**Background**

Police and army bomb squads need a small tracked robot with an arm. One operator drives it by radio to a suspect object and handles the object from a distance. Each squad orders one robot at a time, often with small changes, and repairs it in its own workshop. We expect to build 20 a year. Our shop mills, turns, cuts gears, welds, prints plastics and works sheet metal. Suppliers cast, forge, extrude, mould, harden, grind, coat and assemble circuit boards.

**Goals**

- Lift 5 kg at full reach straight ahead, and 600 mm to the side of the robot's centreline on level ground.
- Reach 750 mm from the arm's shoulder to its fingertips.
- Take hold of objects up to 140 mm wide.
- Drive at 0.7 m/s on the flat.
- Climb stairs of 35° with 180 mm risers.
- Work for two hours at an average of 200 W from its own 24 V supply.
- Show the operator the way ahead, the way back and the object in the grip.

**Constraints**

- Mass: 30 kg, so that two people can lift it from a van.
- Width: 500 mm at most, for bus aisles.
- Running gear: 1,100 mm long at most on the ground.
- All motion stops within 0.5 s of losing the radio link, and the arm must not drop.
- The energy store is changed in the field without tools.
- One outlet of 24 V, 5 A feeds the squad's own tool. It stays dead unless two separate commands agree.
- It works in rain and mud.
- Parts and labour should stay near 25,000 US dollars a robot, with little spent on tooling.

**Design reasoning**

**What the loads come to**

I size the drives for 35 kg of robot plus 5 kg of payload.

- On a 35° stair the pull is 40 × 9.81 × sin 35° = 225 N. At a radius of 80 mm that is 18 Nm, or 9 Nm a wheel if only two grip.
- If one pair of climbing tracks lifts the whole empty robot, it needs 35 × 9.81 × 0.231 = 79 Nm.
- The payload's centre is 830 mm from the shoulder at full reach, which makes 41 Nm. The arm, estimated at 6 kg with its centre 0.5 m out, adds 29 Nm.

**Four short tracks, and how long they can be**

| Choice | Taken | Rejected | Why it loses |
|---|---|---|---|
| Running gear | four swinging tracks, each beside a wheel | a full-length track each side, plus flippers | needs a second track mould, for a loop of 2 × 400 + π × 144 = 1,252 mm |
| Flipper length, between centres | 231 mm | 302 mm, which fills the 1,100 mm limit | its tip would strike the other axle's track: 302 + 48 + 79.5 exceeds the 400 mm between axles |
| Flipper drive | one motor a pair | one a flipper | two more motors, worm sets and clutches |
| Arm reduction | worm and bronze wheel | strain-wave gears | too costly for this price aim; we can cut worms ourselves |
| Housings | milled from solid | cast | patterns or dies for many shapes, at 20 robots a year |

At 231 mm a flipper turns past the opposite track with 41 mm to spare. The four tracks are identical, so one mould makes all 80 a year.

The price of this layout is a gap. With both pairs of flippers spread there is no track between the axles, so a stair edge can touch the belly, which is 22 mm above the floor. The battery hatch there is a skid plate, 4 mm thick at its rim and 2.6 mm under the battery.

**Two drives through one axle**

Wheel and track share a hollow 35 mm shaft. The flipper's 22 mm shaft runs inside it in polymer bushes. A 26:48 gear pair turns the motor's 5.6 Nm at 178 rpm into 10.3 Nm at 96 rpm, which is 0.81 m/s. A shoulder in the hub housing, between the two bearings, holds the shaft both ways against the side forces of skid steering.

A fall onto a flipper could overload the teeth of its worm wheel, so that wheel is clamped between friction discs that slip at 120 Nm. If one flipper takes all of that, its shaft's hexagon, counted only as a 19/15 mm ring, bears 120,000 / 812 = 148 MPa in shear. That is about half of the 500 / √3 = 290 MPa at which 7075-T6 yields in shear.

**Torque at each axis**

A single-start worm with a 4.8° lead and friction of 0.12 passes tan 4.8° / tan 11.6° = 0.41.

| Axis | Needs, Nm | Motor × ratio × efficiency, Nm |
|---|---|---|
| Wheel | 4.5 with all four gripping, 9 briefly with two | 5.6 × 48/26 = 10.3 |
| Flipper pair | 79 | 5.6 × 40 × 0.41 = 92 |
| Turret, on a 15° slope | 70 × sin 15° = 18 | 3.2 × 40 × 0.41 = 52 |
| Shoulder | 70 | 5.6 × 40 × 0.41 = 92 |
| Elbow | about 37 | 3.2 × 40 × 0.41 = 52 |
| Wrist pitch | about 12 | 3.2 × 32 × 0.41 = 42 |
| Roll, load 100 mm off centre | 4.9 | 4 × 40/18 = 8.9 |
| Both fingers | 13 | 4 × 15 × 0.50 = 30 |

The flipper worm's thrust at slip is 120 / 0.04 = 3.0 kN, carried by angular contact bearings. A 4.8° lead does not lock for certain, and wheels and roll have no worm. So all twelve motors have spring-applied brakes that close without current.

The arm's tubes are carbon, 44 mm outside and 41 inside. At 70 Nm the upper one bears 70,000 / 2,058 = 34 MPa.

**A grip that cages round objects**

One worm between two wheels drives both fingers, which saves a motor. Each gives 15 Nm, or 116 N at the toes, 129 mm ahead of the pivots. Holding 5 kg with friction of 0.5 takes 49 N a finger. The jaws are shallow Vs whose toes turn in by 19°.

**Materials and processes at 20 a year**

| Pieces | Material | Process and what it asks |
|---|---|---|
| Housings, bridge, flipper plates | 6061 | milled; pockets have cutter radii |
| Shafts, clutch hubs | 7075 | turned; keyways and hexagons are cut afterwards |
| Fingers, jaws, battery hatch | 7075 | milled |
| Deck, floor, sheet lids, battery strap | 5052 | laser-cut; only the strap is bent |
| Worms, small gears | 42CrMo4 | turned or hobbed; all but the track pinions hardened; worm journals ground |
| Worm wheels | phosphor bronze | hobbed with a throat |
| Finger wheels | bronze CuAl10 | teeth ball-milled, as the throat wraps far round the worm |
| Sprockets, idlers, rails | acetal | turned and milled |
| Pods, side and arm boxes, camera case | PA12 | printed from powder, so changes for one customer need no tool |
| Tracks, tyres | natural rubber | compression-moulded; the track round a bought aramid carcass |
| Shoulder motor's housing | 6063 | extruded and sawn |

Motors, bearings, seals, encoders, slip ring, drivers, cameras, radio, computer and battery are bought. Six of the twelve motors are one type.

**Power, stopping and cables**

A 400 Wh pack gives 400 / 200 = 2 h if run flat, but when 2 Wh are left, the computer stops the wheels and keeps the rest for folding the arm and raising the robot to a battery change. That lift takes 34 × 9.81 × 0.2 = 67 J, or about 0.1 Wh if a fifth of the charge reaches the flippers. Two stop relays lie in series. Each needs pulses from both the radio link and the computer, at least every 0.2 s. When either fails, the drives lose power and the brakes close. The tool outlet lies behind both relays and two more of its own, one for each command.

A slip ring feeds a 10 mm trunk up through the turret. Outside cables loop past elbow and wrist. Cameras sit in the nose, in the tail and on the wrist.

**Building and repairing it**

1. Fit clutches and worm drives into the axle housings, and join these with deck and side plates.
2. Add hubs, wheels and flippers. Each idler slides back 14 mm to let its track on. A tie rod then draws each pair of flipper shafts together.
3. Build each arm joint on the bench. Where a joint has a worm, its wheel goes in first and the worm is screwed through it.
4. Lower the turret's slip ring through the deck, bolt down the bridge, and add arm and gripper.
5. Fit the floor, which carries power board, computer and radio and comes out as one unit.

For a battery change the robot stands on its flippers, with the belly about 220 mm up. Six hand screws free the hatch. A dead pack cannot raise the robot, so each one comes with a welded stand, 220 mm high, which bears all 34 kg under the two axle housings and leaves the hatch free.

**Check against the brief**

| Target | Verdict |
|---|---|
| 5 kg at full reach ahead | met by estimate, with the front flippers down: 3 kg·m tips it, 12 hold it. With them raised there is no margin, so the computer's load chart then ends at 600 mm from the turret's axis, where 5 × 0.45 + 6 × 0.21 = 3.5 kg·m tips it and 28 × 0.2 = 5.6 hold it. While the arm reaches further, the computer keeps the flippers down |
| 5 kg, 600 mm to the side | met by estimate at 34 kg: 3.4 against 4.4 kg·m about the wheels' outer edge. At full reach sideways the far wheels would lift, so the load chart ends at 600 mm there too |
| Reach 750 mm | met, 869 mm |
| Objects of 140 mm | met, about 165 mm between the toes |
| 0.7 m/s | met, 0.81 m/s |
| Stairs | not shown: two gripping wheels give 2 × 10.3 / 0.08 = 258 N against 225 N, which leaves 33 N for the drag of a belly resting on a stair edge. That drag and the balance must be worked out before release, and the climb then tested |
| 2 h at 200 W | missed by 36 s even with a new pack, whose last 2 Wh are kept for the battery change: 398 / 200 = 1.99 h, with no reserve for ageing. It needs a pack of more than 400 Wh, which adds mass, or the buyer's consent to a shorter run |
| Views ahead, back and at the grip | met, three cameras |
| 30 kg | missed: the parts add up to an estimated 34 kg, from bronze wheels, brakes and solid-milled housings. Before release 4 kg must come off, or the buyer must accept 34 kg; off the hull, that leaves 24 × 0.157 = 3.8 kg·m against the 3.4 at the side, too close for an arm whose weight is estimated, so the side lift must then be tested |
| Width 500 mm | met, 440 mm over the tie rods |
| Running gear 1,100 mm | met, 958 mm |
| Stop in 0.5 s, arm held | estimated at 0.45 s; to be tested |
| Tool-free battery change | met while the pack can still raise the robot, for which the computer keeps 2 Wh; with a dead one, two people must lift it onto its stand |
| Tool outlet | 5 A socket and two extra relays provided; to be tested |
| Rain and mud | lip seals, a hatch gasket, sealant under the lids and a closed can for the turret motor; to be tested |
| 25,000 dollars | not costed, so parts and labour must be priced before release; served by worm gears, shared motors, one track mould and no casting tools. A tyre mould and an extrusion die must still be paid for |

Two more weak spots remain. Front and rear flippers run in one plane, so they cannot both fold inward. The model sets their hinges no limits, so the computer must be programmed to keep them apart. And if one finger alone meets something fixed, it can take the drive's whole 40 Nm peak, which I estimate to be above its wheel's lasting tooth strength. A broken tooth could drop the object, so a sure hold is missed until the grip motor's current is capped at what one wheel lasts; that has to be worked out before release, and must leave a margin over the 13 Nm that 5 kg needs, as wet or muddy pads may hold with less friction than 0.5. The model still shows the 34 kg robot with its 400 Wh pack, and a grip drive without that cap; the stand for a dead pack isn't drawn yet.

design.py (build123d, millimetres) builds the pieces and their assembly, and ends with product, the parts list, where each made piece names the folder of its shop programs. Its other words: bodies: what moves as one, the first standing still; joins: how the copies of a body hold; joints: a tree, each at 0 in the pose drawn; couples: gears, screws, belts and cables; rolls: how it runs on the floor; cables: drawn only; order: each copy with the way it comes from, and how far; show: about six seconds of the product at work; along: threaded on before the wire is fixed; yearly: how many are made in a year; spec: the ratings, loads, sizes and flows of such a product; drives: what moves each axis; tools: tool points with their payload. Part 1 of 6:

FILE: design.py
"""Four-flipper bomb disposal robot with a five-axis arm. Forward is -Y, the robot's left is +X."""

from collections import defaultdict, namedtuple
from dataclasses import dataclass
from functools import cache
from math import acos, asin, atan2, cos, degrees, hypot, pi, radians, sin, sqrt, tan

from build123d import *


# ---------------------------------------------------------------- sizes

FLIPPER_LEAN = {"front": 18, "rear": 38}  # from upright, away from the hull
UPPER_ARM_LEAN, FOREARM_LEAN = 26, 130.5  # forward from upright
WRIST_DIP, CAMERA_TILT = 5, 7

# Hull
AXLE_Y, AXLE_Z = 200, 80
HULL_IN, HULL_OUT, HULL_HALF = 92, 109, 52  # faces of the side plates; half the height
SKIN = 2  # deck, floor and lids
DECK_Z, FLOOR_Z = AXLE_Z + HULL_HALF, AXLE_Z - HULL_HALF
DECK_END, RIM_X = 165, 100.5
RIM_SCREWS_Y = (-100, -25, 25, 100)
NOSE_FRONT, NOSE_BACK, NOSE_LIP, NOSE_FACET = -51, 34, 48, (-30, 26)
NOSE_WALL, NOSE_END_WALL, RIB_IN, RIB_OUT = 3, 5, 20, 28
LIP_SCREWS = [(x, 42) for x in (-60, -24, 24, 60)]
LID_SCREWS = [(x, -7) for x in (-67, -45, -24, 0, 24, 45, 67)] + [(x, 25) for x in (-24, 24)]
PORT = (83, 24)  # antenna port in each corner of an axle housing
PORT_SCREWS_Y = (-1, 9)
NOSE_POD_SCREWS = [(x, z) for x in (-25, 25) for z in (-18, 0, 18)]
BEZEL_HALF, BEZEL_SCREW = 31, (-55, 12.5)
NOSE_CABLE = (9, 3)
END_SCREW_CIRCLE, END_PILOT = 62, 44
POD_HALF, POD_OUT, POD_BOTTOM, POD_TOP = 112, 137, -42, 38
SIDE_RIB_X, SIDE_WEB = 55, 2.5
POD_SCREWS = [(x, y) for x in (-SIDE_RIB_X, SIDE_RIB_X) for y in (-30, 30)]
POD_DRIVERS, POD_WINDOWS = (-78, 0, 78), [(-102, 0), (-27, 12), (27, 12), (102, 0)]
DECK_SOCKET, ANTENNA_LEADS, ANTENNA_LEAD_Z = (-45, 70), [(-40, 132), (40, 132)], 23
DECK_COVER, DECK_COVER_HIGH = (60, 88, -124, -78), 16
DECK_COVER_SCREWS, DECK_STUDS = [(56, -120), (56, -87)], [(-21, -85), (21, -85)]
LAMP_Z, LAMP_SCREW = 36, (-50, 38)
BATTERY, STRAP_HIGH, BATTERY_PAD, PAD_SQUEEZED = (180, 112, 62), 64, (156, 76, 4), 2.7
HATCH, HATCH_EAR, HATCH_END_EAR, HATCH_RECESS, GASKET_T = (194, 128, 4), (54, 78), (HULL_OUT, 10), 1.4, 2
HATCH_SCREWS, HATCH_HEAD = [(x, y) for x in (-44, 44) for y in (-70, 70)] + [(-RIM_X, 0), (RIM_X, 0)], (12, 2)
DOCK, DOCK_AT, DOCK_HOLES, DOCK_TONGUE = (34, 16, 20), (-26, -47), [(-12, 0), (12, 0)], (24, 6, 8)
BATTERY_Z = FLOOR_Z - SKIN - HATCH_RECESS + PAD_SQUEEZED
STRAP_HALF, STRAP_FOOT, STRAP_BEND, STRAP_WINDOW, STANDOFF_D = 86, 77, 2, (50, 54), 4.2
STRAP_SCREWS = [(x, y) for x in (-68, 68) for y in (-70, 70)]
BOARD, BOARD_X, BOARD_LIFT = (100, 104, 1.6), -32, 6
BOARD_HOLES, FUSE_AT = [(x, y) for x in (-46, 46) for y in (-47, 47)], (-33, -28)
COMPUTER_X, COMPUTER_HOLES = 56, [(x, y) for x in (-24.5, 24.5) for y in (-43, 43)]
RADIO_AT, RADIO_HOLES = (57, 100), [(-18, -14), (18, 14)]
SWITCH_AT, CHARGE_AT = (-52, 100), (52, 100)
DRIVER, DRIVER_HOLES = (44, 30, 10), [(-19, -11), (19, 11), (-19, 11), (19, -11)]

# Corner drive: distances along the axle from the robot's middle
TRACK_MODULE, TRACK_GEAR_TEETH, TRACK_PINION_TEETH = 1.5, 48, 26
TRACK_CENTRES = TRACK_MODULE * (TRACK_GEAR_TEETH + TRACK_PINION_TEETH) / 2
GEAR_FLOOR, GEAR_FROM, GEAR_TO = 97, 98, 108
MOTOR_FACE, PINION_FLOOR, PINION_FROM = 95, 99, 100
GEAR_ROOM, PINION_ROOM, SIDE_END_R = 38, 22, 48
HUB_FLANGE, HUB_END = 113, 146
HUB_BEARINGS, BEARING_W, SEAL_W = (111, 133), 7, 6
HUB_SCREWS = [(42.5 * cos(radians(a)), 42.5 * sin(radians(a))) for a in (75, 145, 215, 285)] + [(73, 20), (73, -20)]
TRACK_SHAFT, TRACK_SHAFT_FROM, TRACK_SHAFT_TO, TRACK_COLLAR = 35, 93.5, 193.5, (140, 147)
TRACK_KEYS = ((103.2, 10), (153.5, 12), (178.5, 18))  # middle and length
FLIPPER_SHAFT, FLIPPER_BORE, FLIPPER_HEX, BUSH_SEAT, BUSH_LONG = 22, 15, 19, 25, 12
TIE_ROD, HEX_CORNERS = 440, 21  # the hexagons' corners are turned off, so that they pass the seal's lip
SHAFT_SEAL_D, SHAFT_SEAL_W, SHAFT_SEAL_AT = 28, 4, 189  # the lip seal between the two shafts, on the floor of its counterbore

# Wheels and flippers
WHEEL_FROM, WHEEL_TO, WHEEL_D, TYRE_BAND, TYRE_CLEATS = 114, 157, 140, 4, 16
TRACK_FROM, TRACK_TO, TRACK_BAND, TRACK_CLEATS, CLEAT_HIGH = 161, 206, 4, 29, 5.5
TRACK_MID = (TRACK_FROM + TRACK_TO) / 2
FLIPPER_LONG, SPROCKET_R, IDLER_R, SPROCKET_TEETH, IDLER_TEETH = 231, 70, 38.5, 16, 9
TAPER = degrees(asin((SPROCKET_R - IDLER_R) / FLIPPER_LONG))
LUG_D, LUG_HIGH, HORN_W, HORN_HIGH = 9, 4, 7, 8
CORD_T, CORD_INSET = 0.8, 2
PLATE_T, PLATE_INSET, PANEL_DEEP = 6, 5, 4.5
FRAME_FROM, FRAME_TO = TRACK_FROM + PLATE_T, TRACK_TO - PLATE_T
SPROCKET_FROM, SPROCKET_SEAT, SPROCKET_TO = 168, 189, 198
IDLER_HALF, IDLER_AXLE, IDLER_SLACK, RIB_SCREW = 9.5, 10, 14, (108, 0)
RAIL_FROM, RAIL_TO, RAIL_EDGE, RAIL_W = 50, 191, 65.7, 6
RAIL_SCREWS = [(t, RAIL_EDGE - 8) for t in (58, 100, 142, 184)]  # along and across the track's straight run
BAR_X, BAR_SCREW, JACK_Z, JACK_LONG, JACK_WINDOW = 186, 12, 12.5, 50, (145.5, 156.5, -22, 22)
CAP_D, CAP_FROM, CAP_TO, CAP_CIRCLE = 68, 194.6, 210, 52

# Worm sets
WORM_QUOTIENT, WORM_BACKLASH, GEAR_BACKLASH = 12, 0.2, 0.08


@dataclass(frozen=True)
class Worm:
    """A single-start worm and its throated wheel."""

    name: str
    module: float
    teeth: int
    face: float  # of the wheel
    journal: float
    seat: float  # of the worm's bearings
    width: float  # of the worm's bearings
    drive_end: float  # outer face of the bearing on the motor's side
    far_end: float
    quotient: float = WORM_QUOTIENT  # the worm's diameter, in modules
    shift: float = 0  # of the wheel's profile, in modules

    @property
    def centres(self):
        return self.module * ((self.teeth + self.quotient) / 2 + self.shift)

    @property
    def lead(self):
        return pi * self.module


TANG_PLAY = 0.1  # on each side of a motor's tang, in its worm's slot
THROAT_ROOT, THROAT_RIM = WORM_QUOTIENT / 2 + 1.25, 8.5  # radii in modules: of the hob, and of the cove in a wheel's rim
LARGE_WHEEL_HALF, FLIPPER_WHEEL_RIM = 8, 74
LARGE_WORM = Worm("Large", 2, 40, 12.5, 12, 32, 10, 33, 33)
MIDDLE_WORM = Worm("Middle", 1.5, 40, 11, 12, 28, 8, 42, 32)
SMALL_WORM = Worm("Small", 1.25, 32, 9.5, 10, 26, 8, 34, 29)
GRIP_WORM = Worm("Grip", 1.5, 15, 12, 8, 16, 5, 38, 17, quotient=8, shift=0.5)
GRIP_SHOULDER, GRIP_RELIEF = 10, -16  # the grip worm's shoulders for its bearings, and where the threading tool's relief begins
GRIP_NOSE, GRIP_NOSE_END, GRIP_SHIM = 6, 21, 1  # the grip worm's plain front journal, and the ring between its rear bearings
NOSE_BUSH, GRIP_TAIL, GRIP_KEY = (8, 4), -72.5, -62  # that journal's bush; the worm's keyed end, and the middle of its key


@dataclass(frozen=True)
class ArmJoint:
    """The sizes that a turret, elbow or wrist joint is built from."""

    worm: Worm
    shaft: float
    bore: float
    seat: float
    key: float
    room: float  # round the wheel
    rim: float
    rim_circle: float
    rim_start: float
    flange: float
    flange_circle: float
    encoder_circle: float
    cap: float
    cap_screws: int


MIDDLE = ArmJoint(MIDDLE_WORM, 35, 20, 47, 10, 69, 83, 75.5, 30, 62, 50, 58, 60, 8)
SMALL = ArmJoint(SMALL_WORM, 25, 14, 37, 8, 48, 66, 58, 0, 48, 39, 42.5, 50, 4)
# Along a joint's axis, from the plane of its worm
JOINT_FLOOR, JOINT_HALF, JOINT_BEARINGS, JOINT_SPIGOT = -14, 29, (-21, 24), 21
JOINT_SEAL, JOINT_FLANGE, JOINT_FACE, JOINT_PILOT = 32, 39, 45, 24
JOINT_HUB, WORM_LIP, ENCODER_LONG, ENCODER_LEAD = 14, 4, 10, 13


@dataclass(frozen=True)
class Motor:
    """A bought outer-rotor planetary gearmotor with a spring-applied brake on its tail."""

    d: float
    long: float
    head: float  # length at the full diameter
    tail: float  # diameter behind that
    pilot: float
    circle: float
    shaft: float
    reach: float
    key: float = 0
    key_long: float = 0


BIG_MOTOR = Motor(55, 74, 56, 40, 22, 32, 10, 15, 3, 7.5)  # flat, with its first planet stage inside the stator
SHOULDER_MOTOR = Motor(42, 100, 45, 41, 22, 32, 10, 15, 3, 7.5)  # slim, with the same flange and shaft
ARM_MOTOR = Motor(32, 76, 30, 31, 16, 25, 8, 15.5)
HAND_MOTOR = Motor(28, 84, 34, 27, 12, 20.5, 8, 24, 2, 18)

# Flipper and shoulder drives
TRANSFER_TEETH, TRANSFER_PITCH, TRANSFER_FROM, TRANSFER_TO, GEAR_PLATE_T = 28, 28, 39, 47, 5
IDLER_BOSS, IDLER_GEAR, TRAIN_ROOM = 1.5, (39.5, 47.3), 31
IDLER_PIN, IDLER_BUSH = 8, (10, 6)  # the bush's outside and length
WORM_BLOCK_HALF = 20
LARGE_CAP_SCREWS = [(a, b) for a in (-16.5, 16.5) for b in (-10, 10)]
BLOCK_SCREWS = [(x, z) for x in (-24.5, 24.5) for z in (-28, 28)]
BLOCK_DOWELS, HEAD_SCREWS = [(24, 21.5), (-24, -21.5)], [(-16, -5), (-16, 5)]
CLUTCH_HALF, CLUTCH_D, CLUTCH_WEB, FRICTION_T = 19, 66, 2.5, 1
CLUTCH_FACE, SCALE_FACE, PRESSURE_T, SPRING_HIGH = CLUTCH_WEB + FRICTION_T, -11.5, 4, 4.4
CLUTCH_SEAL, CLUTCH_GROOVE = (64, 1.5), (1, 3)  # an O-ring behind each lining, squeezed 20%; its groove, from the friction face
CLUTCH_THREAD, CLUTCH_SLOT, CLUTCH_SLOT_FLOOR = 30, 8, 11.5

# Bridge and turret; Y from the turret axis
TURRET_Y, TURRET_WORM_Z = -50, 193
BRIDGE_HALF, BRIDGE_FRONT, BRIDGE_BACK, BRIDGE_FOOT, BRIDGE_TOP, BRIDGE_WALL = 70, -100, 118, 198, 236, 3
LEG_T, LEG_Y = 24, (-87, 105)
LEG_IN, LEG_SCREWS, LEG_STUD = 57, [(63, -6), (63, 6)], 74
BRIDGE_STUD, GUARD_SCREWS = (0, 227), [(-54, 207), (-54, 223)]
SLIP_RING_D, SLIP_RING_LONG, SLIP_FLANGE, SLIP_FLANGE_T, SLIP_CIRCLE = 38, 55, 62, 4, 54
SLIP_NECK, SLIP_HOLE, TRUNK_D, TRUNK_BORE = (28, 12), 44, 10, 16  # the end where its leads leave, its hole in the deck; the arm's trunk and its way
TURRET_CASE_FOOT = JOINT_BEARINGS[0] - 3
TURRET_CASE_R, TURRET_SCREWS = 38, [(-22, 32), (-22, -32), (58, 20), (58, -20)]
TURRET_FLANGE, TURNTABLE_D, TURNTABLE_Z, TURNTABLE_T, TURNTABLE_SUNK = 84, 116, 237, 6, 1
TURNTABLE_SCREWS = [(x, y) for x in (-32, 32) for y in (-14, 14)]
COLUMN_SCREWS = [(x, y) for x in (-13, 13) for y in (-25, 25)]
MOTOR_FLANGE, MOTOR_FLANGE_SCREWS = (40, 44), [(a, b) for a in (-14, 14) for b in (-17, 17)]
CAN_D, CAN_BORE, CAN_LONG, CAN_END, CAN_FLANGE_T, CAN_GLAND = 35, 32.4, 86, 5, 4, (8, 0)
SIDE_BOX_SCREWS, TURRET_DRIVER = [(-58, 212), (80, 212)], (50, 215)
BAY_X, BAY_CABLES, BAY_LEAD = -60, [(39, 152), (61, 152)], (50, 158)  # where the cables enter the side box

# Shoulder; from its axis
SHOULDER_Z, DRUM_D, DRUM_HALF, DRUM_ROOM, DRUM_FLAT = 352, 102, 26, 88, 49.5
DRUM_FLOOR, DRUM_BEARING, DRUM_NOTCH = 15, 18, -31.5
DRUM_LEAD, WELL_LEAD, WELL_FLOOR, WELL_FRONT = (0, -38.5), (2, -83), 4, -22
COLUMN_FOOT = TURNTABLE_Z + TURNTABLE_T - SHOULDER_Z
DRUM_SCREWS = [(47 * cos(radians(a)), 47 * sin(radians(a))) for a in (-30, 30, 90, 150, 210)]
INSPECTION_SCREWS = [(x, z) for x in (-7, 0, 15) for z in (-5, 5)]
TRAIN_SLOPE = 35
TRAIN = [(-k * TRANSFER_PITCH * cos(radians(TRAIN_SLOPE)), -LARGE_WORM.centres - k * TRANSFER_PITCH * sin(radians(TRAIN_SLOPE))) for k in range(3)]
GEAR_BOX_FRONT, END_PLATE_T, RIBBED_BACK, REAR_PLATE_T = -69, 3, 112, 5
GEAR_BOX_HUMP = [(18.5, -36.5), (11, -36.5, 4.5), (6, -33.5, 8), (-6, -33.5, 8), (-11, -36.5, 4.5), (-19.5, -36.5)]
GEAR_BOX_OUTLINE = [(21, -39), *GEAR_BOX_HUMP, (-22, -39), (-38, -56, 7), (-61, -56), (-79, -75), (-79, -86), (-62, -108), (6, -108), (21, -84)]
RIBBED_OUTLINE = [(-21, -108), (-21, -56), (-61, -56), (-79, -75), (-79, -86), (-62, -108)]
GEAR_BOX_SCREWS = [(-16.5, -41), (16.5, -41), (16.5, -66), (2, -101)]
GEAR_BOX_DOWELS = [(-6, -103), (15.5, -76)]
SCREW_PORTS = [(-25.5, -103.5), (-73.5, -80), (-58, -61)]
RIBBED_SIDE, RIBBED_TOP, RIBBED_FOOT, RIBBED_WALL = *RIBBED_OUTLINE[1], RIBBED_OUTLINE[0][1], 2.3
REAR_GLANDS, DRIVER_LEADS = [(7, -72), (-58, -82)], [(y, -63.5) for y in (72, 82, 92, 102)]
SHOULDER_DRIVER, TOOL_LEAD = (89.5, -83.5), (-8, -88)
ARM_BOX_WALL, ARM_BOX_TOP_SCREWS = 2.5, [(-30, 55), (-30, 105)]
ARM_BOX_SIDE_SCREWS = [(50, -103.5), (96, -103.5)]
SOCKET_FLANGE_SCREWS = [(a, b) for a in (-9.5, 9.5) for b in (-9.5, 9.5)]
CHEEK_FROM, CHEEK_TO, CHEEK_TOP, NEAR_CHEEK_R, FAR_CHEEK_R = 27, 39, 54, 50, 34
YOKE_SCREWS_Y = (-18, 18)
NEAR_COVER_TO, FAR_COVER_TO, SHOULDER_SHAFT_HALF, COVER_CIRCLE = 48, 69, 43.5, 54

# Arm
UPPER_ARM, FOREARM, FOREARM_X = 305, 304, 81
TUBE_D, TUBE_WALL, SOCKET_T, SOCKET_LONG, SOCKET_HALF, SOCKET_LUG = 44, 1.5, 6, 32, 26, 30
SOCKET_SCREWS = [(a, b) for a in (-21, 21) for b in (-21, 21)]
SOCKET_DOWEL = 19.5
PINCH_Y, PINCH_SEAT, PINCH_DROP = -26.3, 7, (5, 14)
COLLAR_FLAT, DOG_D, DOG_AT, DOG_ANGLES = TUBE_D / 2 + 3, 4, 13, (0, 90, 180)  # set screws that key a tube, from its end
YOKE_LEDGE, YOKE_TOP, YOKE_LEAD, YOKE_STUD_X = 66, 86, (0, 61.5), 23
ELBOW_STUDS, ELBOW_PANEL, WRIST_STUD, FACET_RECESS = [(49.5, 10), (57, 10)], 17, (52, 22), 3
HUB_FROM, HUB_TO, HUB_R, HUB_NECK, NECK_HALF, HUB_FLAT = 55, 107, 35, 46, 29, 33.5
HUB_LID_SCREWS = [(y, z) for y in (-22.8, 22.8) for z in (-22.8, 30)]
HUB_GLAND_X, HUB_STUD = 86, (-14, 42)
REST_AT = (122, 140)  # along the upper arm and the forearm
WRIST_TOP, WRIST_LID_SCREWS = 59, [(y, z) for y in (-7, 31) for z in (-20, 20)]

# Wrist; from the pitch axis, on the roll axis
BOX_HALF, BOX_BOTTOM, BOX_TOP, BOX_FACET = 35, -39, 43, 10
BOX_CHEEK, BOX_FRONT, BOX_SEAM, BOX_EAR, BOX_BACK = -72, -66, 12, 28, 125
BOX_SCREWS = [(-45, z) for z in (-18, 3, 24)]
SIDE_COVER_SCREWS, SIDE_COVER_TO = [(y, z) for y in (-21, 21) for z in (-25, 25)], 50
TOP_COVER_Y, TOP_COVER_SCREWS = 96, [(x, y) for x in (-19.5, 19.5) for y in (-25, 25)]
TONGUE_SCREWS = {"-Z": [(-12, 5), (12, 5)], "+Z": [(17, 5)]}
ROLL_FRONT, ROLL_BACK, ROLL_BEARINGS, ROLL_PLATE_T = -63, -22, (35, 49), 4
ROLL_TEETH, ROLL_PINION_TEETH, ROLL_MOTOR_ANGLE = 40, 18, 120
ROLL_CENTRES = (ROLL_TEETH + ROLL_PINION_TEETH) / 2
ROLL_MOTOR = (ROLL_CENTRES * cos(radians(ROLL_MOTOR_ANGLE)), ROLL_CENTRES * sin(radians(ROLL_MOTOR_ANGLE)))
ROLL_PLATE_SCREWS = [(21, 29), (21, -26), (-21, -26)]
ROLL_KEY, ROLL_DOWELS, RETAINER_D, RETAINER_T, RETAINER_CIRCLE = 4, [(25, 18), (-25, -17)], 53, 2.5, 45
ROLL_GEAR, ROLL_PINION, COUPLING = (26, 32), (23, 32), (22.5, 62.5)  # from and to, ahead of the pitch axis
MOTOR_HUB_D, PINION_HUB_TO, GRUB_AT = 14, 41, 37  # hubs on the two hand motors, and their set screws
BRACKET_SCREWS = [(0, -45), (0, 4)]
CAMERA_PIVOT = (-12, 68)
WRIST_LEADS, CAMERA_LEAD = [(14, 28), (14, 40)], (0, 44)
CAMERA_HALF, CAMERA_FRONT, CAMERA_BACK, CAMERA_FOOT, CAMERA_TOP = 28, -31, 26, 13, 55
CAMERA_FRONT_SCREWS = [(x, z) for x in (-24, 24) for z in (17, 36)]
CAMERA_SIDE_SCREWS = [(-18, 23), (9, 23)]

# Gripper
FLANGE_D, FLANGE_FROM, FLANGE_TO = 58, 72, 79
PALM_SCREWS = [(23 * cos(radians(a)), 23 * sin(radians(a))) for a in (65, 90, 115, 245, 270, 295)]
PIVOT_X, PIVOT_Y, PALM_R, PALM_HALF, PALM_LID = GRIP_WORM.centres, -115, 16, 16, 4
PILOT_FLOOR, PILOT_RELIEF = -PIVOT_Y - GRIP_WORM.drive_end, 0.3  # the flange's recess backs the thrust bearing, and the palm's pilot stops short of it
PALM_BACK, PALM_NECK, PALM_EAR, PALM_DOWELS = -92, 14, (35.5, -113), [(-23, 0), (23, 0)]
PALM_LID_SCREWS = [(side * x, y) for side in (-1, 1) for x, y in ((14, -97), PALM_EAR)]
PALM_ROOM, FINGER_JOURNAL, FINGER_BUSH, FINGER_BUSH_FROM = 29, 18, 20, 7.5
FINGER_WHEEL_D, FINGER_COLLAR, FINGER_COVE = PALM_ROOM - 1, 20.5, THROAT_RIM * GRIP_WORM.module
FINGER_THROAT = GRIP_WORM.module * (GRIP_WORM.teeth + 2 + 2 * GRIP_WORM.shift)  # over the tips, at the bottom of the cove
FORK_IN, FORK_OUT, FORK_END, FINGER_FACE = 16.4, 22, -140.5, 9
FINGER_CIRCLE = 12
FINGER_DOWEL_CIRCLE, FINGER_DOWEL, NIPPLE_AT = 11, (4, 40), (0, -97)
JAW_ROOT, JAW_CRANK, JAW_LONG, JAW_HALF, JAW_WEB, JAW_OUT = (-172, 2), 33, 86, 20, 4.5, 22.5
JAW_HOLLOW, JAW_T = (56, 14.8), FINGER_FACE - JAW_WEB  # the bottom of the V: the toes turn in 19 degrees, so that a round load is caged
JAW_SCREWS = [(-148, 4), (-148, -9), (-157, -6)]
JAW_STUDS = [(24, 16.5), (64, 19)]
PAD_T, PAD_LONG, TOE_PAD_LONG = 4, 55, 30

# ---------------------------------------------------------------- sketches and features

PITCH = {2.5: 0.45, 3: 0.5, 4: 0.7, 5: 0.8, 6: 1, 10: 1.5, 12: 1.5}
CLEARANCE = {2.5: 2.9, 3: 3.4, 4: 4.5, 5: 5.5, 6: 6.6}
HEAD = {2.5: 4.5, 3: 5.5, 4: 7, 5: 8.5, 6: 10}
COUNTERBORE = {2.5: 5, 3: 6, 4: 8, 5: 10, 6: 11}
KEYWAY = {2: (1.2, 1), 3: (1.8, 1.4), 4: (2.5, 1.8), 6: (3.5, 2.8), 8: (3.1, 2), 10: (5, 3.3)}  # DIN 6885: depth in shaft and hub
PAIRED_KEYS, KEY_CORNER = {8: 5, 10: 8}, 1.6  # width and height of the arm's square-ended keys, two to a hub
DOWEL_D, DOWEL_DEEP = 3, 4  # ISO 2338 m6 in reamed holes
SLOT_PLAY, SLOT_RUN = 0.02, 1  # of a dowel in a slot: across and along
CLIP = {25: (23.9, 1.2, 2.2), 35: (33, 1.5, 3.25)}  # DIN 471 groove diameter; thickness and wall of the lugless spiral ring
LEAD_IN, PRESS, BOND, CENTRE = 0.4, 0.01, 0.04, [(0, 0)]
# PRESS: of bearing seats, N7 and k5. Keyed hubs are a push fit, H7 on k5, between shoulders and circlips.
# BOND: play for medium-strength retaining compound


Hole, holes = namedtuple("Hole", "place profile fit thread"), []


def heading(way):
    """The unit vector of a way such as "-Y"."""
    return Vector(*[float(way[0] + "1") * (way[1] == axis) for axis in "XYZ"]) if isinstance(way, str) else Vector(way).normalized()


def level(axis, at):
    """The sketch plane square to an axis; its coordinates are the other two, in their order."""
    return {"X": Plane.YZ.offset(at), "Y": Plane.XZ.offset(-at), "Z": Plane.XY.offset(at)}[axis]


def frame(origin, x, z):
    return Location(Plane(origin, x_dir=heading(x), z_dir=heading(z)))


def spots(way, face, points):
    """Places on a face, each with its Z out of the face."""
    return [frame(level(way[1], face).from_local_coords(p), "+Y" if way[1] == "X" else "+X", way) for p in points]


def polar(r, angle, about=(0, 0)):
    return (about[0] + r * cos(radians(angle)), about[1] + r * sin(radians(angle)))


def ring(circle, count, start=0, about=(0, 0)):
    return [polar(circle / 2, start + 360 * k / count, about) for k in range(count)]


def shifted(points, by):
    return [(a + by[0], b + by[1]) for a, b in points]


def swung(points, angle):
    return [polar(hypot(*p), degrees(atan2(p[1], p[0])) + angle) for p in points]


def swapped(points):
    return [(b, a) for a, b in points]


def outline(*corners, r=0):
    """A polygon; a corner's third number is its own radius."""
    with BuildSketch() as sketch:
        Polygon(*[c[:2] for c in corners], align=None)
        for c in corners:
            if radius := c[2] if len(c) > 2 else r:
                fillet(sketch.vertices().sort_by_distance((*c[:2], 0))[0], radius)
    return sketch.sketch


def oblong(a0, a1, b0, b1, r=0):
    return outline((a0, b0), (a1, b0), (a1, b1), (a0, b1), r=r)


def octagon(a0, a1, b0, b1, cut, r=0):
    return outline((a0 + cut, b0), (a1 - cut, b0), (a1, b0 + cut), (a1, b1 - cut), (a1 - cut, b1), (a0 + cut, b1), (a0, b1 - cut), (a0, b0 + cut), r=r)


def disc(d, points=CENTRE):
    with BuildSketch() as sketch:
        with Locations(*points):
            Circle(d / 2)
    return sketch.sketch


def hexagon(flats):
    return outline(*ring(flats / cos(radians(30)), 6))


def wrap(*circles):
    """The taut outline round circles (x, y, r), given anticlockwise."""
    pairs = list(zip(circles, circles[1:] + circles[:1]))
    out = [degrees(atan2(b[1] - a[1], b[0] - a[0]) - acos((a[2] - b[2]) / hypot(b[0] - a[0], b[1] - a[1]))) for a, b in pairs]
    with BuildSketch() as sketch:
        with BuildLine():
            for (a, b), here, then in zip(pairs, out, out[1:] + out[:1]):
                Line(polar(a[2], here, a), polar(b[2], here, b))
                if b[2]:
                    CenterArc(b[:2], b[2], here, (then - here) % 360)
        make_face()
    return sketch.sketch


def slot(a, b, d):
    return wrap((*a, d / 2), (*b, d / 2))


def sectors(inner, outer, count, spoke, r):
    """The windows between the spokes of a wheel."""
    with BuildSketch() as sketch:
        Circle(outer / 2)
        Circle(inner / 2, mode=Mode.SUBTRACT)
        with PolarLocations(outer / 4, count):
            Rectangle(outer / 2 + 4, spoke, mode=Mode.SUBTRACT)
        fillet([v for v in sketch.vertices() if len([e for e in sketch.edges() if v in e.vertices() and e.geom_type == GeomType.LINE]) == 1], r)
    return sketch.sketch


def gear_outline(module, teeth, backlash=GEAR_BACKLASH, rise=0, tip_rise=0):
    """Involute teeth of 20 degrees, one of them centred on +X; the hob stands back by the rise."""
    pitch = module * teeth / 2
    base, root, tip = pitch * cos(radians(20)), pitch - 1.25 * module + rise, pitch + module + tip_rise

    def half(r):
        press = acos(min(base / r, 1))
        return degrees((pi * module / 2 + 2 * rise * tan(radians(20)) - backlash) / (2 * pitch) + tan(radians(20)) - radians(20) - tan(press) + press)

    foot = max(base, root + 0.2 * module)
    with BuildSketch() as sketch:
        with BuildLine():
            for k in range(teeth):
                middle, step = 360 * k / teeth, 360 / teeth
                for side in (-1, 1):
                    ThreePointArc(*[polar(r, middle + side * half(r)) for r in (foot, (foot + tip) / 2, tip)])
                    Line(*[polar(r, middle + side * half(r)) for r in (root, foot)])
                CenterArc((0, 0), tip, middle - half(tip), 2 * half(tip))
                CenterArc((0, 0), root, middle + half(root), step - 2 * half(root))
        make_face()
    return sketch.sketch


def pad(sketch, axis, start, end, mode=Mode.ADD, on=Location()):
    """Extrudes a sketch along an axis, from one coordinate to another."""
    along = (on * Pos(heading("+" + axis))).position - on.position
    extrude(on * (level(axis, min(start, end)) * sketch), abs(end - start), dir=along, mode=mode)


def pocket(sketch, axis, start, end, on=Location()):
    pad(sketch, axis, start, end, Mode.SUBTRACT, on)


def turned(outside, inside=(), edge=LEAD_IN):
    """Revolves steps (diameter, from, to) about Z; outer corners get a lead-in chamfer, except at narrow grooves."""
    corners = [(d / 2, z) for d, *ends in outside for z in ends]
    corners += [(d / 2, z) for d, *ends in inside for z in ends][::-1] or [(0, corners[-1][1]), (0, corners[0][1])]
    profile = []
    for before, here, after in zip(corners[-1:] + corners, corners, corners[1:] + corners[:1]):
        a, b = Vector(before) - Vector(here), Vector(after) - Vector(here)
        if edge and here[0] and a.cross(b).Z < 0 and min(a.length, b.length) > 2.6 * edge:
            profile += [tuple(Vector(here) + v.normalized() * edge)[:2] for v in (a, b)]
        else:
            profile.append(here)
    revolve(Plane.XZ * outline(*profile), Axis.Z)


def sink(places, *profile, fit=False, thread=0):
    """Cuts a hole at each place, and notes it; the profile runs (diameter, depth) from the mouth down."""
    holes.extend(Hole(place, profile, fit, thread) for place in places)
    with BuildPart() as cutter:
        revolve(Plane.XZ * outline((0, -profile[0][1]), *[(d / 2, -depth) for d, depth in profile], (0, -profile[-1][1])), Axis.Z)
    add([place * cutter.part for place in places], mode=Mode.SUBTRACT)


def drilled(places, d, depth):
    sink(places, (d, 0), (d, depth))


def seat(places, *steps):
    """A stepped bore (diameter, depth), with a lead-in at its mouth."""
    profile, top = [(steps[0][0] + 2 * LEAD_IN, 0)], LEAD_IN
    for d, depth in steps:
        profile, top = profile + [(d, top), (d, depth)], depth
    sink(places, *profile, fit=True)


def clearance(places, size, depth, sunk=0):
    sink(places, *([(COUNTERBORE[size], 0), (COUNTERBORE[size], sunk)] if sunk else []), (CLEARANCE[size], sunk), (CLEARANCE[size], depth))


def countersunk(places, size, depth, sunk=0):
    head = 2.24 * size + 2 * sunk
    sink(places, (head, 0), (CLEARANCE[size], (head - CLEARANCE[size]) / 2), (CLEARANCE[size], depth))


def tapped(places, size, depth, through=False):
    """A thread at its major diameter; a blind one has its tap drill two pitches deeper."""
    core = round(size - PITCH[size], 2)
    sink(places, (size, 0), (size, depth), *([] if through else [(core, depth), (core, depth + 2 * PITCH[size])]), thread=size)


def reamed(places, depth=DOWEL_DEEP, d=DOWEL_D, through=False):
    """For a dowel; a blind hole has its drill a little deeper."""
    sink(places, (d, 0), (d, depth), *([] if through else [(d - 0.1, depth), (d - 0.1, depth + 1)]), fit=True)


def dowel_slot(at, toward, axis, start, end, d=DOWEL_D):
    """For a dowel that only clocks a piece: it points at the dowel or pilot that centres it."""
    angle = degrees(atan2(toward[1] - at[1], toward[0] - at[0]))
    pocket(slot(*ring(SLOT_RUN, 2, angle, at), d + SLOT_PLAY), axis, start, end)


def hub_keyway(bore, key, start, end):
    reach = bore / 2 + KEYWAY[key][1]
    pocket(oblong(-reach if key in PAIRED_KEYS else 0, reach, -key / 2, key / 2), "Z", start, end)


def shaft_keyway(d, key, middle, long):
    reach = (long - key) / 2
    pocket(slot((0, middle - reach), (0, middle + reach), key), "X", d / 2 - KEYWAY[key][0], d / 2 + 1)


def paired_keyways(d, key, start, end):
    """Two opposite seats, which run on past their keys by the cutter's radius."""
    for side in (-1, 1):
        pocket(oblong(-key / 2, key / 2, start - KEY_CORNER, end + KEY_CORNER, KEY_CORNER), "X", side * (d / 2 - KEYWAY[key][0]), side * (d / 2 + 1))


def clip_groove(d, face, side):
    """The step of a shaft that takes a circlip, on one side of the face that the clip bears on."""
    return (CLIP[d][0], *sorted((face, face + side * (CLIP[d][1] + 0.1))))


def edges_at(part, axis, at):
    return part.edges().filter_by_position({"X": Axis.X, "Y": Axis.Y, "Z": Axis.Z}[axis], at - 0.01, at + 0.01).filter_by(
        lambda e: tuple(e.bounding_box().size)["XYZ".index(axis)] < 0.01
    )


def motor_screws(motor, about=(0, 0), start=45):
    return ring(motor.circle, 4, start, about)


def motor_mount(motor, way, face, thick, about=(0, 0), start=45):
    """Pilot hole and countersinks for a motor behind a wall; the face is the side of the screw heads."""
    drilled(spots(way, face, [about]), motor.pilot, thick)
    countersunk(spots(way, face, motor_screws(motor, about, start)), 3, thick)


# ---------------------------------------------------------------- hull


def both_ends(points):
    return [(end * (AXLE_Y - a), b) for end in (-1, 1) for a, b in points]


def skin_screws():
    """Through deck and floor into side plates and axle housings."""
    return [(side * RIM_X, y) for side in (-1, 1) for y in RIM_SCREWS_Y] + swapped(both_ends(swapped(LIP_SCREWS)))


def leg_feet():
    return [(side * RIM_X, TURRET_Y + y) for side in (-1, 1) for y in LEG_Y]


def pod_driver_screws(x):
    return shifted(swapped(DRIVER_HOLES[:2]), (x, 0))


@cache
def make_side_plate():
    """X runs along the hull, Y up and Z outward from the robot's middle."""
    shoulder, rim, rib, web = AXLE_Y - 20, HULL_HALF - 4, 7, HULL_OUT - SIDE_WEB
    with BuildPart() as plate:
        ends = [(AXLE_Y, 0, SIDE_END_R), (shoulder, HULL_HALF, 0), (-shoulder, HULL_HALF, 0), (-AXLE_Y, 0, SIDE_END_R)]
        pad(wrap(*ends, (-shoulder, -HULL_HALF, 0), (shoulder, -HULL_HALF, 0)), "Z", HULL_IN, HULL_OUT)
        for end in (-1, 1):
            axle, pinion = (end * AXLE_Y, 0), (end * (AXLE_Y - TRACK_CENTRES), 0)
            pocket(wrap((*axle, GEAR_ROOM), (*pinion, PINION_ROOM)), "Z", PINION_FLOOR, HULL_OUT)
            pocket(disc(2 * GEAR_ROOM, [axle]), "Z", GEAR_FLOOR, PINION_FLOOR)
            with BuildSketch() as hollows:  # between the hub's screws, under its flange
                for middle in (-70, 0, 70):
                    SlotArc(CenterArc(axle, (GEAR_ROOM + SIDE_END_R) / 2, 90 - 90 * end + middle - 24, 48, mode=Mode.PRIVATE), 6.4)
            pocket(hollows.sketch, "Z", GEAR_FLOOR, HULL_OUT)
            seat(spots("-Z", HULL_IN, [axle]), (END_PILOT, GEAR_FLOOR - HULL_IN))
            countersunk(spots("+Z", GEAR_FLOOR, ring(END_SCREW_CIRCLE, 4, 45, axle)), 4, GEAR_FLOOR - HULL_IN)
            pocket(slot(pinion, (pinion[0] - end * BIG_MOTOR.d / 2, 0), BIG_MOTOR.d + 0.4), "Z", HULL_IN, MOTOR_FACE)
            motor_mount(BIG_MOTOR, "+Z", PINION_FLOOR, PINION_FLOOR - MOTOR_FACE, pinion)
            bay = [(SIDE_RIB_X + rib, -rim), (176, -rim, 3.2), (176, -37, 3.2), (146, -27), (119, -27), (119, 27), (130.5, 27, 3.2), (130.5, rim), (SIDE_RIB_X + rib, rim)]
            for corners, r in ((bay, 6.5), ([(143, 26), (176, 37), (176, rim), (143, rim)], 3.2)):
                pocket(outline(*[(end * x, *rest) for x, *rest in corners], r=r), "Z", HULL_IN, web)
        pocket(oblong(rib - SIDE_RIB_X, SIDE_RIB_X - rib, -rim, rim, 7), "Z", HULL_IN, web)
        pocket(oblong(-SIDE_RIB_X - 2 * rib, SIDE_RIB_X + 2 * rib, -22, 22), "Z", HULL_IN, web - 3.5)
        tapped(spots("+Z", HULL_OUT, both_ends(HUB_SCREWS)), 4, 9)
        tapped(spots("+Z", HULL_OUT, POD_SCREWS), 3, 8)
        drilled(spots("+Z", HULL_OUT, POD_WINDOWS), 18, SIDE_WEB)
        clearance(spots("+Z", HULL_OUT, [p for x in POD_DRIVERS for p in pod_driver_screws(x)]), 3, SIDE_WEB)
        for way, face in (("+Y", HULL_HALF), ("-Y", -HULL_HALF)):
            tapped(spots(way, face, [(x, RIM_X) for x in RIM_SCREWS_Y]), 3, HULL_HALF - rim, through=True)
        drilled(spots("-Y", -HULL_HALF, [(0, RIM_X)]), 8.5, HULL_HALF - rim)  # clears the clinch nut at the hatch's end
        tapped(spots("+Y", HULL_HALF, [(end * (TURRET_Y + y), RIM_X) for end in (-1, 1) for y in LEG_Y]), 6, 12)
    return plate.part


@cache
def make_axle_housing():
    """Nose and tail. The origin is on the axle, and +Y points to the hull's middle."""
    top, side, (facet_y, facet_z) = HULL_HALF - NOSE_WALL, HULL_IN - NOSE_END_WALL, NOSE_FACET
    with BuildPart() as housing:
        half = [(NOSE_FRONT, facet_z), (facet_y, HULL_HALF), (NOSE_LIP, HULL_HALF), (NOSE_LIP, top), (NOSE_BACK, top)]
        pad(outline(*half, *[(y, -z) for y, z in half[::-1]]), "X", -HULL_IN, HULL_IN)
        for left, right in ((-side, -RIB_OUT), (-RIB_IN, RIB_IN), (RIB_OUT, side)):
            for high in (top, *range(45, 24, -4)):
                pocket(oblong(left, right, -high, high, 10.5), "Y", NOSE_FRONT + NOSE_WALL + 0.8 * (high - 25), NOSE_BACK)
        sink(spots("+X", RIB_OUT, CENTRE), (BUSH_SEAT, 0), (BUSH_SEAT, 2 * RIB_OUT), fit=True)
        for way, end in (("+X", 1), ("-X", -1)):
            face = end * HULL_IN
            pad(disc(END_PILOT - 0.03), "X", face, face + end * 3)  # centres the side plate on the flipper shaft
            drilled(spots(way, face + end * 3, CENTRE), END_PILOT - 4, NOSE_END_WALL + 3)
            drilled(spots(way, face, [(TRACK_CENTRES, 0)]), BIG_MOTOR.d + 1, NOSE_END_WALL)  # clears the track motor
            drilled(spots(way, face, [(y, up * z) for y, z in ((19, 37.5), (-19, 35), (-35, 18)) for up in (-1, 1)]), 12, HULL_IN - RIB_IN + 2)
            drilled(spots(way, face, [(0, -35), (0, 35), (-33, 0)]), 18, HULL_IN - RIB_IN + 2)
            tapped(spots(way, face, ring(END_SCREW_CIRCLE, 4, 45)), 4, NOSE_END_WALL, through=True)
        tapped(spots("+Y", NOSE_BACK, BLOCK_SCREWS), 4, 11)
        reamed(spots("+Y", NOSE_BACK, BLOCK_DOWELS))
        tapped(spots("-Y", NOSE_FRONT, NOSE_POD_SCREWS), 3, 7)
        drilled(spots("-Y", NOSE_FRONT, [NOSE_CABLE]), 6, NOSE_WALL)
        for way, face in (("+Z", HULL_HALF), ("-Z", -HULL_HALF)):
            tapped(spots(way, face, LIP_SCREWS), 3, NOSE_WALL, through=True)
        ports = [(s * PORT[0], y) for s in (-1, 1) for y in PORT_SCREWS_Y]
        in_ribs = [p for p in LID_SCREWS if RIB_IN < abs(p[0]) < RIB_OUT]
        tapped(spots("+Z", HULL_HALF, in_ribs), 3, 6)
        tapped(spots("+Z", HULL_HALF, [p for p in LID_SCREWS if p not in in_ribs] + ports), 3, 9, through=True)
        drilled(spots("+Z", HULL_HALF, [(s * PORT[0], PORT[1]) for s in (-1, 1)]), 6, 12)
        for left, right in ((-74, -37), (-11, 11), (37, 74)):  # service windows under the lid
            pocket(oblong(left, right, 0, 28, 6), "Z", top - 0.5, HULL_HALF)
    return housing.part


@cache
def make_nose_lid():
    with BuildPart() as lid:
        pad(oblong(-HULL_IN, HULL_IN, NOSE_FACET[0] + 1, AXLE_Y - DECK_END - 0.5, 2), "Z", 0, SKIN)
        clearance(spots("+Z", SKIN, LID_SCREWS + [(s * PORT[0], y) for s in (-1, 1) for y in PORT_SCREWS_Y]), 3, SKIN)
        drilled(spots("+Z", SKIN, [(s * PORT[0], PORT[1]) for s in (-1, 1)]), 6, SKIN)
    return lid.part


@cache
def make_deck():
    with BuildPart() as deck:
        pad(oblong(-HULL_OUT, HULL_OUT, -DECK_END, DECK_END, 2), "Z", 0, SKIN)
        clearance(spots("+Z", SKIN, skin_screws()), 3, SKIN)
        clearance(spots("+Z", SKIN, leg_feet()), 6, SKIN)
        drilled(spots("+Z", SKIN, ANTENNA_LEADS), 6, SKIN)
        drilled(spots("+Z", SKIN, [DECK_SOCKET]), 20.2, SKIN)
        drilled(spots("+Z", SKIN, [SWITCH_AT, CHARGE_AT]), 16.2, SKIN)
        drilled(spots("+Z", SKIN, [(0, TURRET_Y)]), SLIP_HOLE, SKIN)
        tapped(spots("+Z", SKIN, DECK_COVER_SCREWS + DECK_STUDS), 3, SKIN, through=True)
    return deck.part


@cache
def make_deck_cover():
    """The low hood beside the bridge's left front leg."""
    (inner, outer, front, back), high, wall = DECK_COVER, DECK_COVER_HIGH, 1.5
    with BuildPart() as cover:
        pad(outline((inner - 8, 0), (outer, 0), (outer, high), (inner + 4, high), (inner, high - 4), (inner, SKIN), (inner - 8, SKIN)), "Y", front, back)
        pocket(outline((inner + wall, 0), (outer - wall, 0), (outer - wall, high - wall), (inner + 4.6, high - wall), (inner + wall, high - 4.6)), "Y", front + wall, back - wall)
        clearance(spots("+Z", SKIN, DECK_COVER_SCREWS), 3, SKIN)
    return cover.part


def centred(size, grow=0, r=0):
    return oblong(-size[0] / 2 - grow, size[0] / 2 + grow, -size[1] / 2 - grow, size[1] / 2 + grow, r)

def battery_way():
    return centred(BATTERY, 1, 2.5)


@cache
def make_floor():
    with BuildPart() as floor:
        pad(oblong(-HULL_OUT, HULL_OUT, -DECK_END, DECK_END, 2), "Z", 0, SKIN)
        clearance(spots("+Z", SKIN, skin_screws() + shifted(RADIO_HOLES, RADIO_AT)), 3, SKIN)
        drilled(spots("+Z", SKIN, STRAP_SCREWS + HATCH_SCREWS), 5.4, SKIN)  # for M4 clinch nuts
        pocket(battery_way(), "Z", 0, SKIN)
    return floor.part


@cache
def make_battery_hatch():
    """The skid plate under the battery; it comes off by hand while the robot stands on its flippers."""
    (x, y), thick, (ear_x, ear_y), (head, sunk) = [v / 2 for v in HATCH[:2]], HATCH[2], HATCH_EAR, HATCH_HEAD
    end_x, end_y = HATCH_END_EAR
    with BuildPart() as hatch:
        end = [(x, -end_y - 10), (end_x, -end_y), (end_x, end_y), (x, end_y + 10)]
        half = [*end, (x, y), (ear_x + 10, y), (ear_x, ear_y), (-ear_x, ear_y), (-ear_x - 10, y), (-x, y)]
        pad(outline(*half, *swung(half, 180), r=8), "Z", 0, thick)
        chamfer(edges_at(hatch, "Z", 0), 1.5)
        pocket(centred(HATCH, -2, 6.5), "Z", thick - HATCH_RECESS, thick)
        sink(spots("-Z", 0, HATCH_SCREWS), (head + 0.5, 0), (head + 0.5, sunk), (CLEARANCE[4], sunk), (CLEARANCE[4], thick))
    return hatch.part


@cache
def make_hatch_gasket():
    """Closed-cell foam, squeezed 30%."""
    with BuildPart() as gasket:
        pad(centred(HATCH, -2.2, 6.5) - battery_way(), "Z", 0, GASKET_T)
    return gasket.part


def pod_side_screws():
    """Square to the nose pod's sides: beside the lamp, where they slope, and beside the camera."""
    (y, z), lean = LAMP_SCREW, 10 / 22
    lamp = [frame((side * (26 - lean * (z - 30)), y, z), "+Y", (side, 0, lean)) for side in (-1, 1)]
    return lamp + spots("+X", BEZEL_HALF, [BEZEL_SCREW]) + spots("-X", -BEZEL_HALF, [BEZEL_SCREW])


@cache
def make_side_pod():
    """Covers three drivers; in the side plate's frame."""
    wall = 2.5
    with BuildPart() as pod:
        pad(outline((POD_BOTTOM, HULL_OUT), (POD_TOP, HULL_OUT), (POD_TOP, POD_OUT - 2), (POD_TOP - 2, POD_OUT), (POD_BOTTOM + 8, POD_OUT), (POD_BOTTOM, POD_OUT - 8)), "X", -POD_HALF, POD_HALF)
        room = [(POD_BOTTOM + wall, HULL_OUT), (POD_TOP - 4, HULL_OUT), (POD_TOP - 4, POD_OUT - wall), (POD_BOTTOM + 9, POD_OUT - wall), (POD_BOTTOM + wall, POD_OUT - 9)]
        pocket(outline(*room), "X", wall - POD_HALF, POD_HALF - wall)
        pad(disc(10, POD_SCREWS), "Z", HULL_OUT, POD_OUT - 1)
        clearance(spots("+Z", POD_OUT, POD_SCREWS), 3, POD_OUT - HULL_OUT, sunk=POD_OUT - HULL_OUT - 4)
        for x in range(-60, 61, 40):  # tread recesses
            pocket(oblong(x - 14, x + 14, HULL_OUT + 3, POD_OUT - 5, 3), "Y", POD_TOP - 2, POD_TOP)
        pocket(oblong(8 - POD_HALF, POD_HALF - 8, 4, 8), "Z", POD_OUT - 1, POD_OUT)
    return pod.part


@cache
def make_nose_pod():
    """Bezel of the driving camera with the lamp above it; in the axle housing's frame."""
    front, (facet_y, facet_z) = NOSE_FRONT - 8, NOSE_FACET
    with BuildPart() as pod:
        pad(octagon(-BEZEL_HALF, BEZEL_HALF, -24, 24, 3), "Y", front, NOSE_FRONT)
        pad(outline((front + 1, 23), (NOSE_FRONT, 23), (NOSE_FRONT, facet_z), (facet_y - 0.8, HULL_HALF - 1), (-50, HULL_HALF - 1), (front + 1, 40)), "X", -26, 26)
        for side in (-1, 1):
            pocket(outline((side * 27, 24), (side * 27, 52), (side * 16, 52), (side * 26, 30)), "Y", front, facet_y)
        pocket(oblong(-17.5, 17.5, -15, 16), "Y", front + 2, NOSE_FRONT)
        pocket(oblong(-10, 10, -13, 6, 2), "Y", front, front + 2)
        drilled(spots("-Y", front + 1, [(0, LAMP_Z)]), 10, 9)
        drilled(pod_side_screws(), 2.3, 10)
        pocket(oblong(-2, 2, 15, LAMP_Z), "Y", front + 5, NOSE_FRONT)  # for the lamp's lead
        clearance(spots("-Y", front, NOSE_POD_SCREWS), 3, 8, sunk=2)
    return pod.part


@cache
def make_port_plate():
    with BuildPart() as plate:
        pad(oblong(-6, 6, PORT_SCREWS_Y[0] - 5, PORT[1] + 6, 1), "Z", 0, SKIN)
        clearance(spots("+Z", SKIN, [(0, y) for y in PORT_SCREWS_Y]), 3, SKIN)
    return plate.part


@cache
def make_antenna_base():
    port = [(0, PORT[1])]
    with BuildPart() as base:
        pad(wrap((0, PORT_SCREWS_Y[0], 6), (*port[0], 10)), "Z", 0, 8)
        pad(disc(20, port), "Z", 8, 36)
        chamfer(edges_at(base, "Z", 36), 2)
        tapped(spots("+Z", 36, port), 10, 12)
        drilled(spots("-Z", 0, port), 7, 24)  # room for the lead's elbow plug
        drilled(spots("+Y", PORT[1] + 10, [(0, ANTENNA_LEAD_Z)]), 3.2, 8)
        clearance(spots("+Z", 8, [(0, y) for y in PORT_SCREWS_Y]), 3, 8)
    return base.part


def strap_standoffs():
    return shifted(BOARD_HOLES, (BOARD_X, 0)) + shifted(COMPUTER_HOLES, (COMPUTER_X, 0))


@cache
def make_battery_strap():
    leg, top, tight, wide = BATTERY[1] / 2 + 1, STRAP_HIGH, STRAP_BEND, STRAP_BEND + SKIN
    under = [(STRAP_FOOT, 0), (leg, 0, wide), (leg, top, tight)]
    over = [(leg + SKIN, top + SKIN, wide), (leg + SKIN, SKIN, tight), (STRAP_FOOT, SKIN)]
    other = lambda corners: [(-y, *rest) for y, *rest in corners[::-1]]
    with BuildPart() as strap:
        pad(outline(*under, *other(under), *other(over), *over), "X", -STRAP_HALF, STRAP_HALF)
        clearance(spots("+Z", SKIN, STRAP_SCREWS), 4, SKIN)
        drilled(spots("+Z", top + SKIN, strap_standoffs()), STANDOFF_D, SKIN)  # for M3 clinch standoffs
        clearance(spots("+Z", top + SKIN, shifted(DOCK_HOLES, DOCK_AT)), 3, SKIN)
        pocket(oblong(-STRAP_WINDOW[0], STRAP_WINDOW[0], -8, STRAP_WINDOW[1], 6), "Y", -STRAP_FOOT, STRAP_FOOT)
    return strap.part


@cache
def make_battery_pad():
    """Foam over and under the battery, which the hatch squeezes by a third."""
    with BuildPart() as foam:
        pad(centred(BATTERY_PAD, r=3), "Z", 0, BATTERY_PAD[2])
    return foam.part


@cache
def make_power_board():
    with BuildPart() as board:
        pad(centred(BOARD), "Z", 0, BOARD[2])
        drilled(spots("+Z", BOARD[2], BOARD_HOLES), 3.2, BOARD[2])
        drilled(spots("+Z", BOARD[2], [FUSE_AT]), 2.4, BOARD[2])  # for the fuse holder's peg
    return board.part


# ---------------------------------------------------------------- corner drive; Z is outward along the axle


@cache
def make_hub_housing():
    """The shoulder between its two bearings holds the track shaft both ways."""
    spigot, shoulder = HULL_OUT - 0.6, HUB_BEARINGS[0] + BEARING_W
    with BuildPart() as hub:
        pad(wrap((0, 0, SIDE_END_R), (TRACK_CENTRES, 0, 31.5)), "Z", HULL_OUT, HUB_FLANGE)
        pad(wrap((0, 0, GEAR_ROOM - 0.05), (TRACK_CENTRES, 0, PINION_ROOM - 0.05)), "Z", spigot, HULL_OUT)
        pad(disc(56), "Z", HUB_FLANGE, HUB_END)
        pocket(disc(18, [(TRACK_CENTRES, 0)]), "Z", GEAR_TO, MOTOR_FACE + BIG_MOTOR.reach + 0.8)
        seat(spots("+Z", HUB_END, CENTRE), (52, SEAL_W), (47 - PRESS, HUB_END - HUB_BEARINGS[1]), (43, HUB_END - shoulder))
        seat(spots("-Z", spigot, CENTRE), (47 - PRESS, shoulder - spigot))
        countersunk(spots("+Z", HUB_FLANGE, HUB_SCREWS), 4, HUB_FLANGE - HULL_OUT)
    return hub.part


@cache
def make_ring(outside, bore, long):
    """A plain turned spacer."""
    with BuildPart() as spacer:
        turned([(outside, 0, long)], [(bore, 0, long)])
    return spacer.part


@cache
def make_track_shaft():
    d, inner, outer = TRACK_SHAFT + PRESS, clip_groove(TRACK_SHAFT, GEAR_FROM, -1), clip_groove(TRACK_SHAFT, SPROCKET_SEAT, 1)
    with BuildPart() as shaft:
        steps = [(d, TRACK_SHAFT_FROM, inner[1]), inner, (d, GEAR_FROM, TRACK_COLLAR[0]), (40, *TRACK_COLLAR), (d, TRACK_COLLAR[1], SPROCKET_SEAT), outer, (d, outer[2], TRACK_SHAFT_TO)]
        turned(steps, [(BUSH_SEAT, TRACK_SHAFT_FROM, SHAFT_SEAL_AT), (SHAFT_SEAL_D, SHAFT_SEAL_AT, TRACK_SHAFT_TO)])
        for middle, long in TRACK_KEYS:
            shaft_keyway(TRACK_SHAFT, 6, middle, long)
    return shaft.part


def spur_gear(module, teeth, start, end, bore, key=0, hub=None):
    """Teeth, an optional hub (diameter, to), bore and keyway."""
    pad(gear_outline(module, teeth), "Z", start, end)
    if hub:
        pad(disc(hub[0]), "Z", end, hub[1])
        end = hub[1]
    sink(spots("+Z", end, CENTRE), (bore + 2 * LEAD_IN, 0), (bore, LEAD_IN), (bore, end - start - LEAD_IN), (bore + 2 * LEAD_IN, end - start), fit=True)
    if key:
        hub_keyway(bore, key, start, end)


@cache
def make_track_gear():
    with BuildPart() as gear:
        spur_gear(TRACK_MODULE, TRACK_GEAR_TEETH, GEAR_FROM, GEAR_TO, TRACK_SHAFT, 6, (42, HUB_BEARINGS[0]))
        drilled(spots("+Z", GEAR_TO, ring(53, 8, 22.5)), 8, GEAR_TO - GEAR_FROM)
    return gear.part


@cache
def make_track_pinion():
    with BuildPart() as pinion:
        spur_gear(TRACK_MODULE, TRACK_PINION_TEETH, PINION_FROM, GEAR_TO, BIG_MOTOR.shaft, 3)
        tapped(spots("+Z", GEAR_TO, ring(23, 2)), 3, GEAR_TO - PINION_FROM, through=True)  # for jacking it off
        drilled(spots("+Z", GEAR_TO, ring(23, 2, 60) + ring(23, 2, 120)), 7, GEAR_TO - PINION_FROM)
    return pinion.part


@cache
def make_wheel():
    web = TRACK_COLLAR[1]
    with BuildPart() as wheel:
        turned([(WHEEL_D, WHEEL_FROM, WHEEL_TO), (42, WHEEL_TO, TRACK_FROM)], [(WHEEL_D - 4, WHEEL_FROM, web), (TRACK_SHAFT, web, TRACK_FROM)])
        pocket(sectors(48, WHEEL_D - 5, 6, 4, 6.5), "Z", web + 1.5, WHEEL_TO)
        drilled(spots("+Z", web + 1.5, ring(90, 6, 30)), 36, 1.5)
        hub_keyway(TRACK_SHAFT, 6, web, TRACK_FROM)
    return wheel.part


def cleat(at, angle, high):
    """A rib that stands on a tread at a point, pointing along an angle."""
    return outline(*shifted(swung([(-1, -3.7), (high, -2), (high, 2), (-1, 3.7)], angle), at))


@cache
def make_tyre():
    tread = WHEEL_D / 2 + TYRE_BAND
    with BuildPart() as tyre:
        with BuildSketch() as section:
            Circle(tread)
            add([cleat(polar(tread, a), a, AXLE_Z - tread) for a in [360 * k / TYRE_CLEATS for k in range(TYRE_CLEATS)]])
            Circle(WHEEL_D / 2, mode=Mode.SUBTRACT)
        pad(section.sketch, "Z", WHEEL_FROM, WHEEL_TO)
    return tyre.part
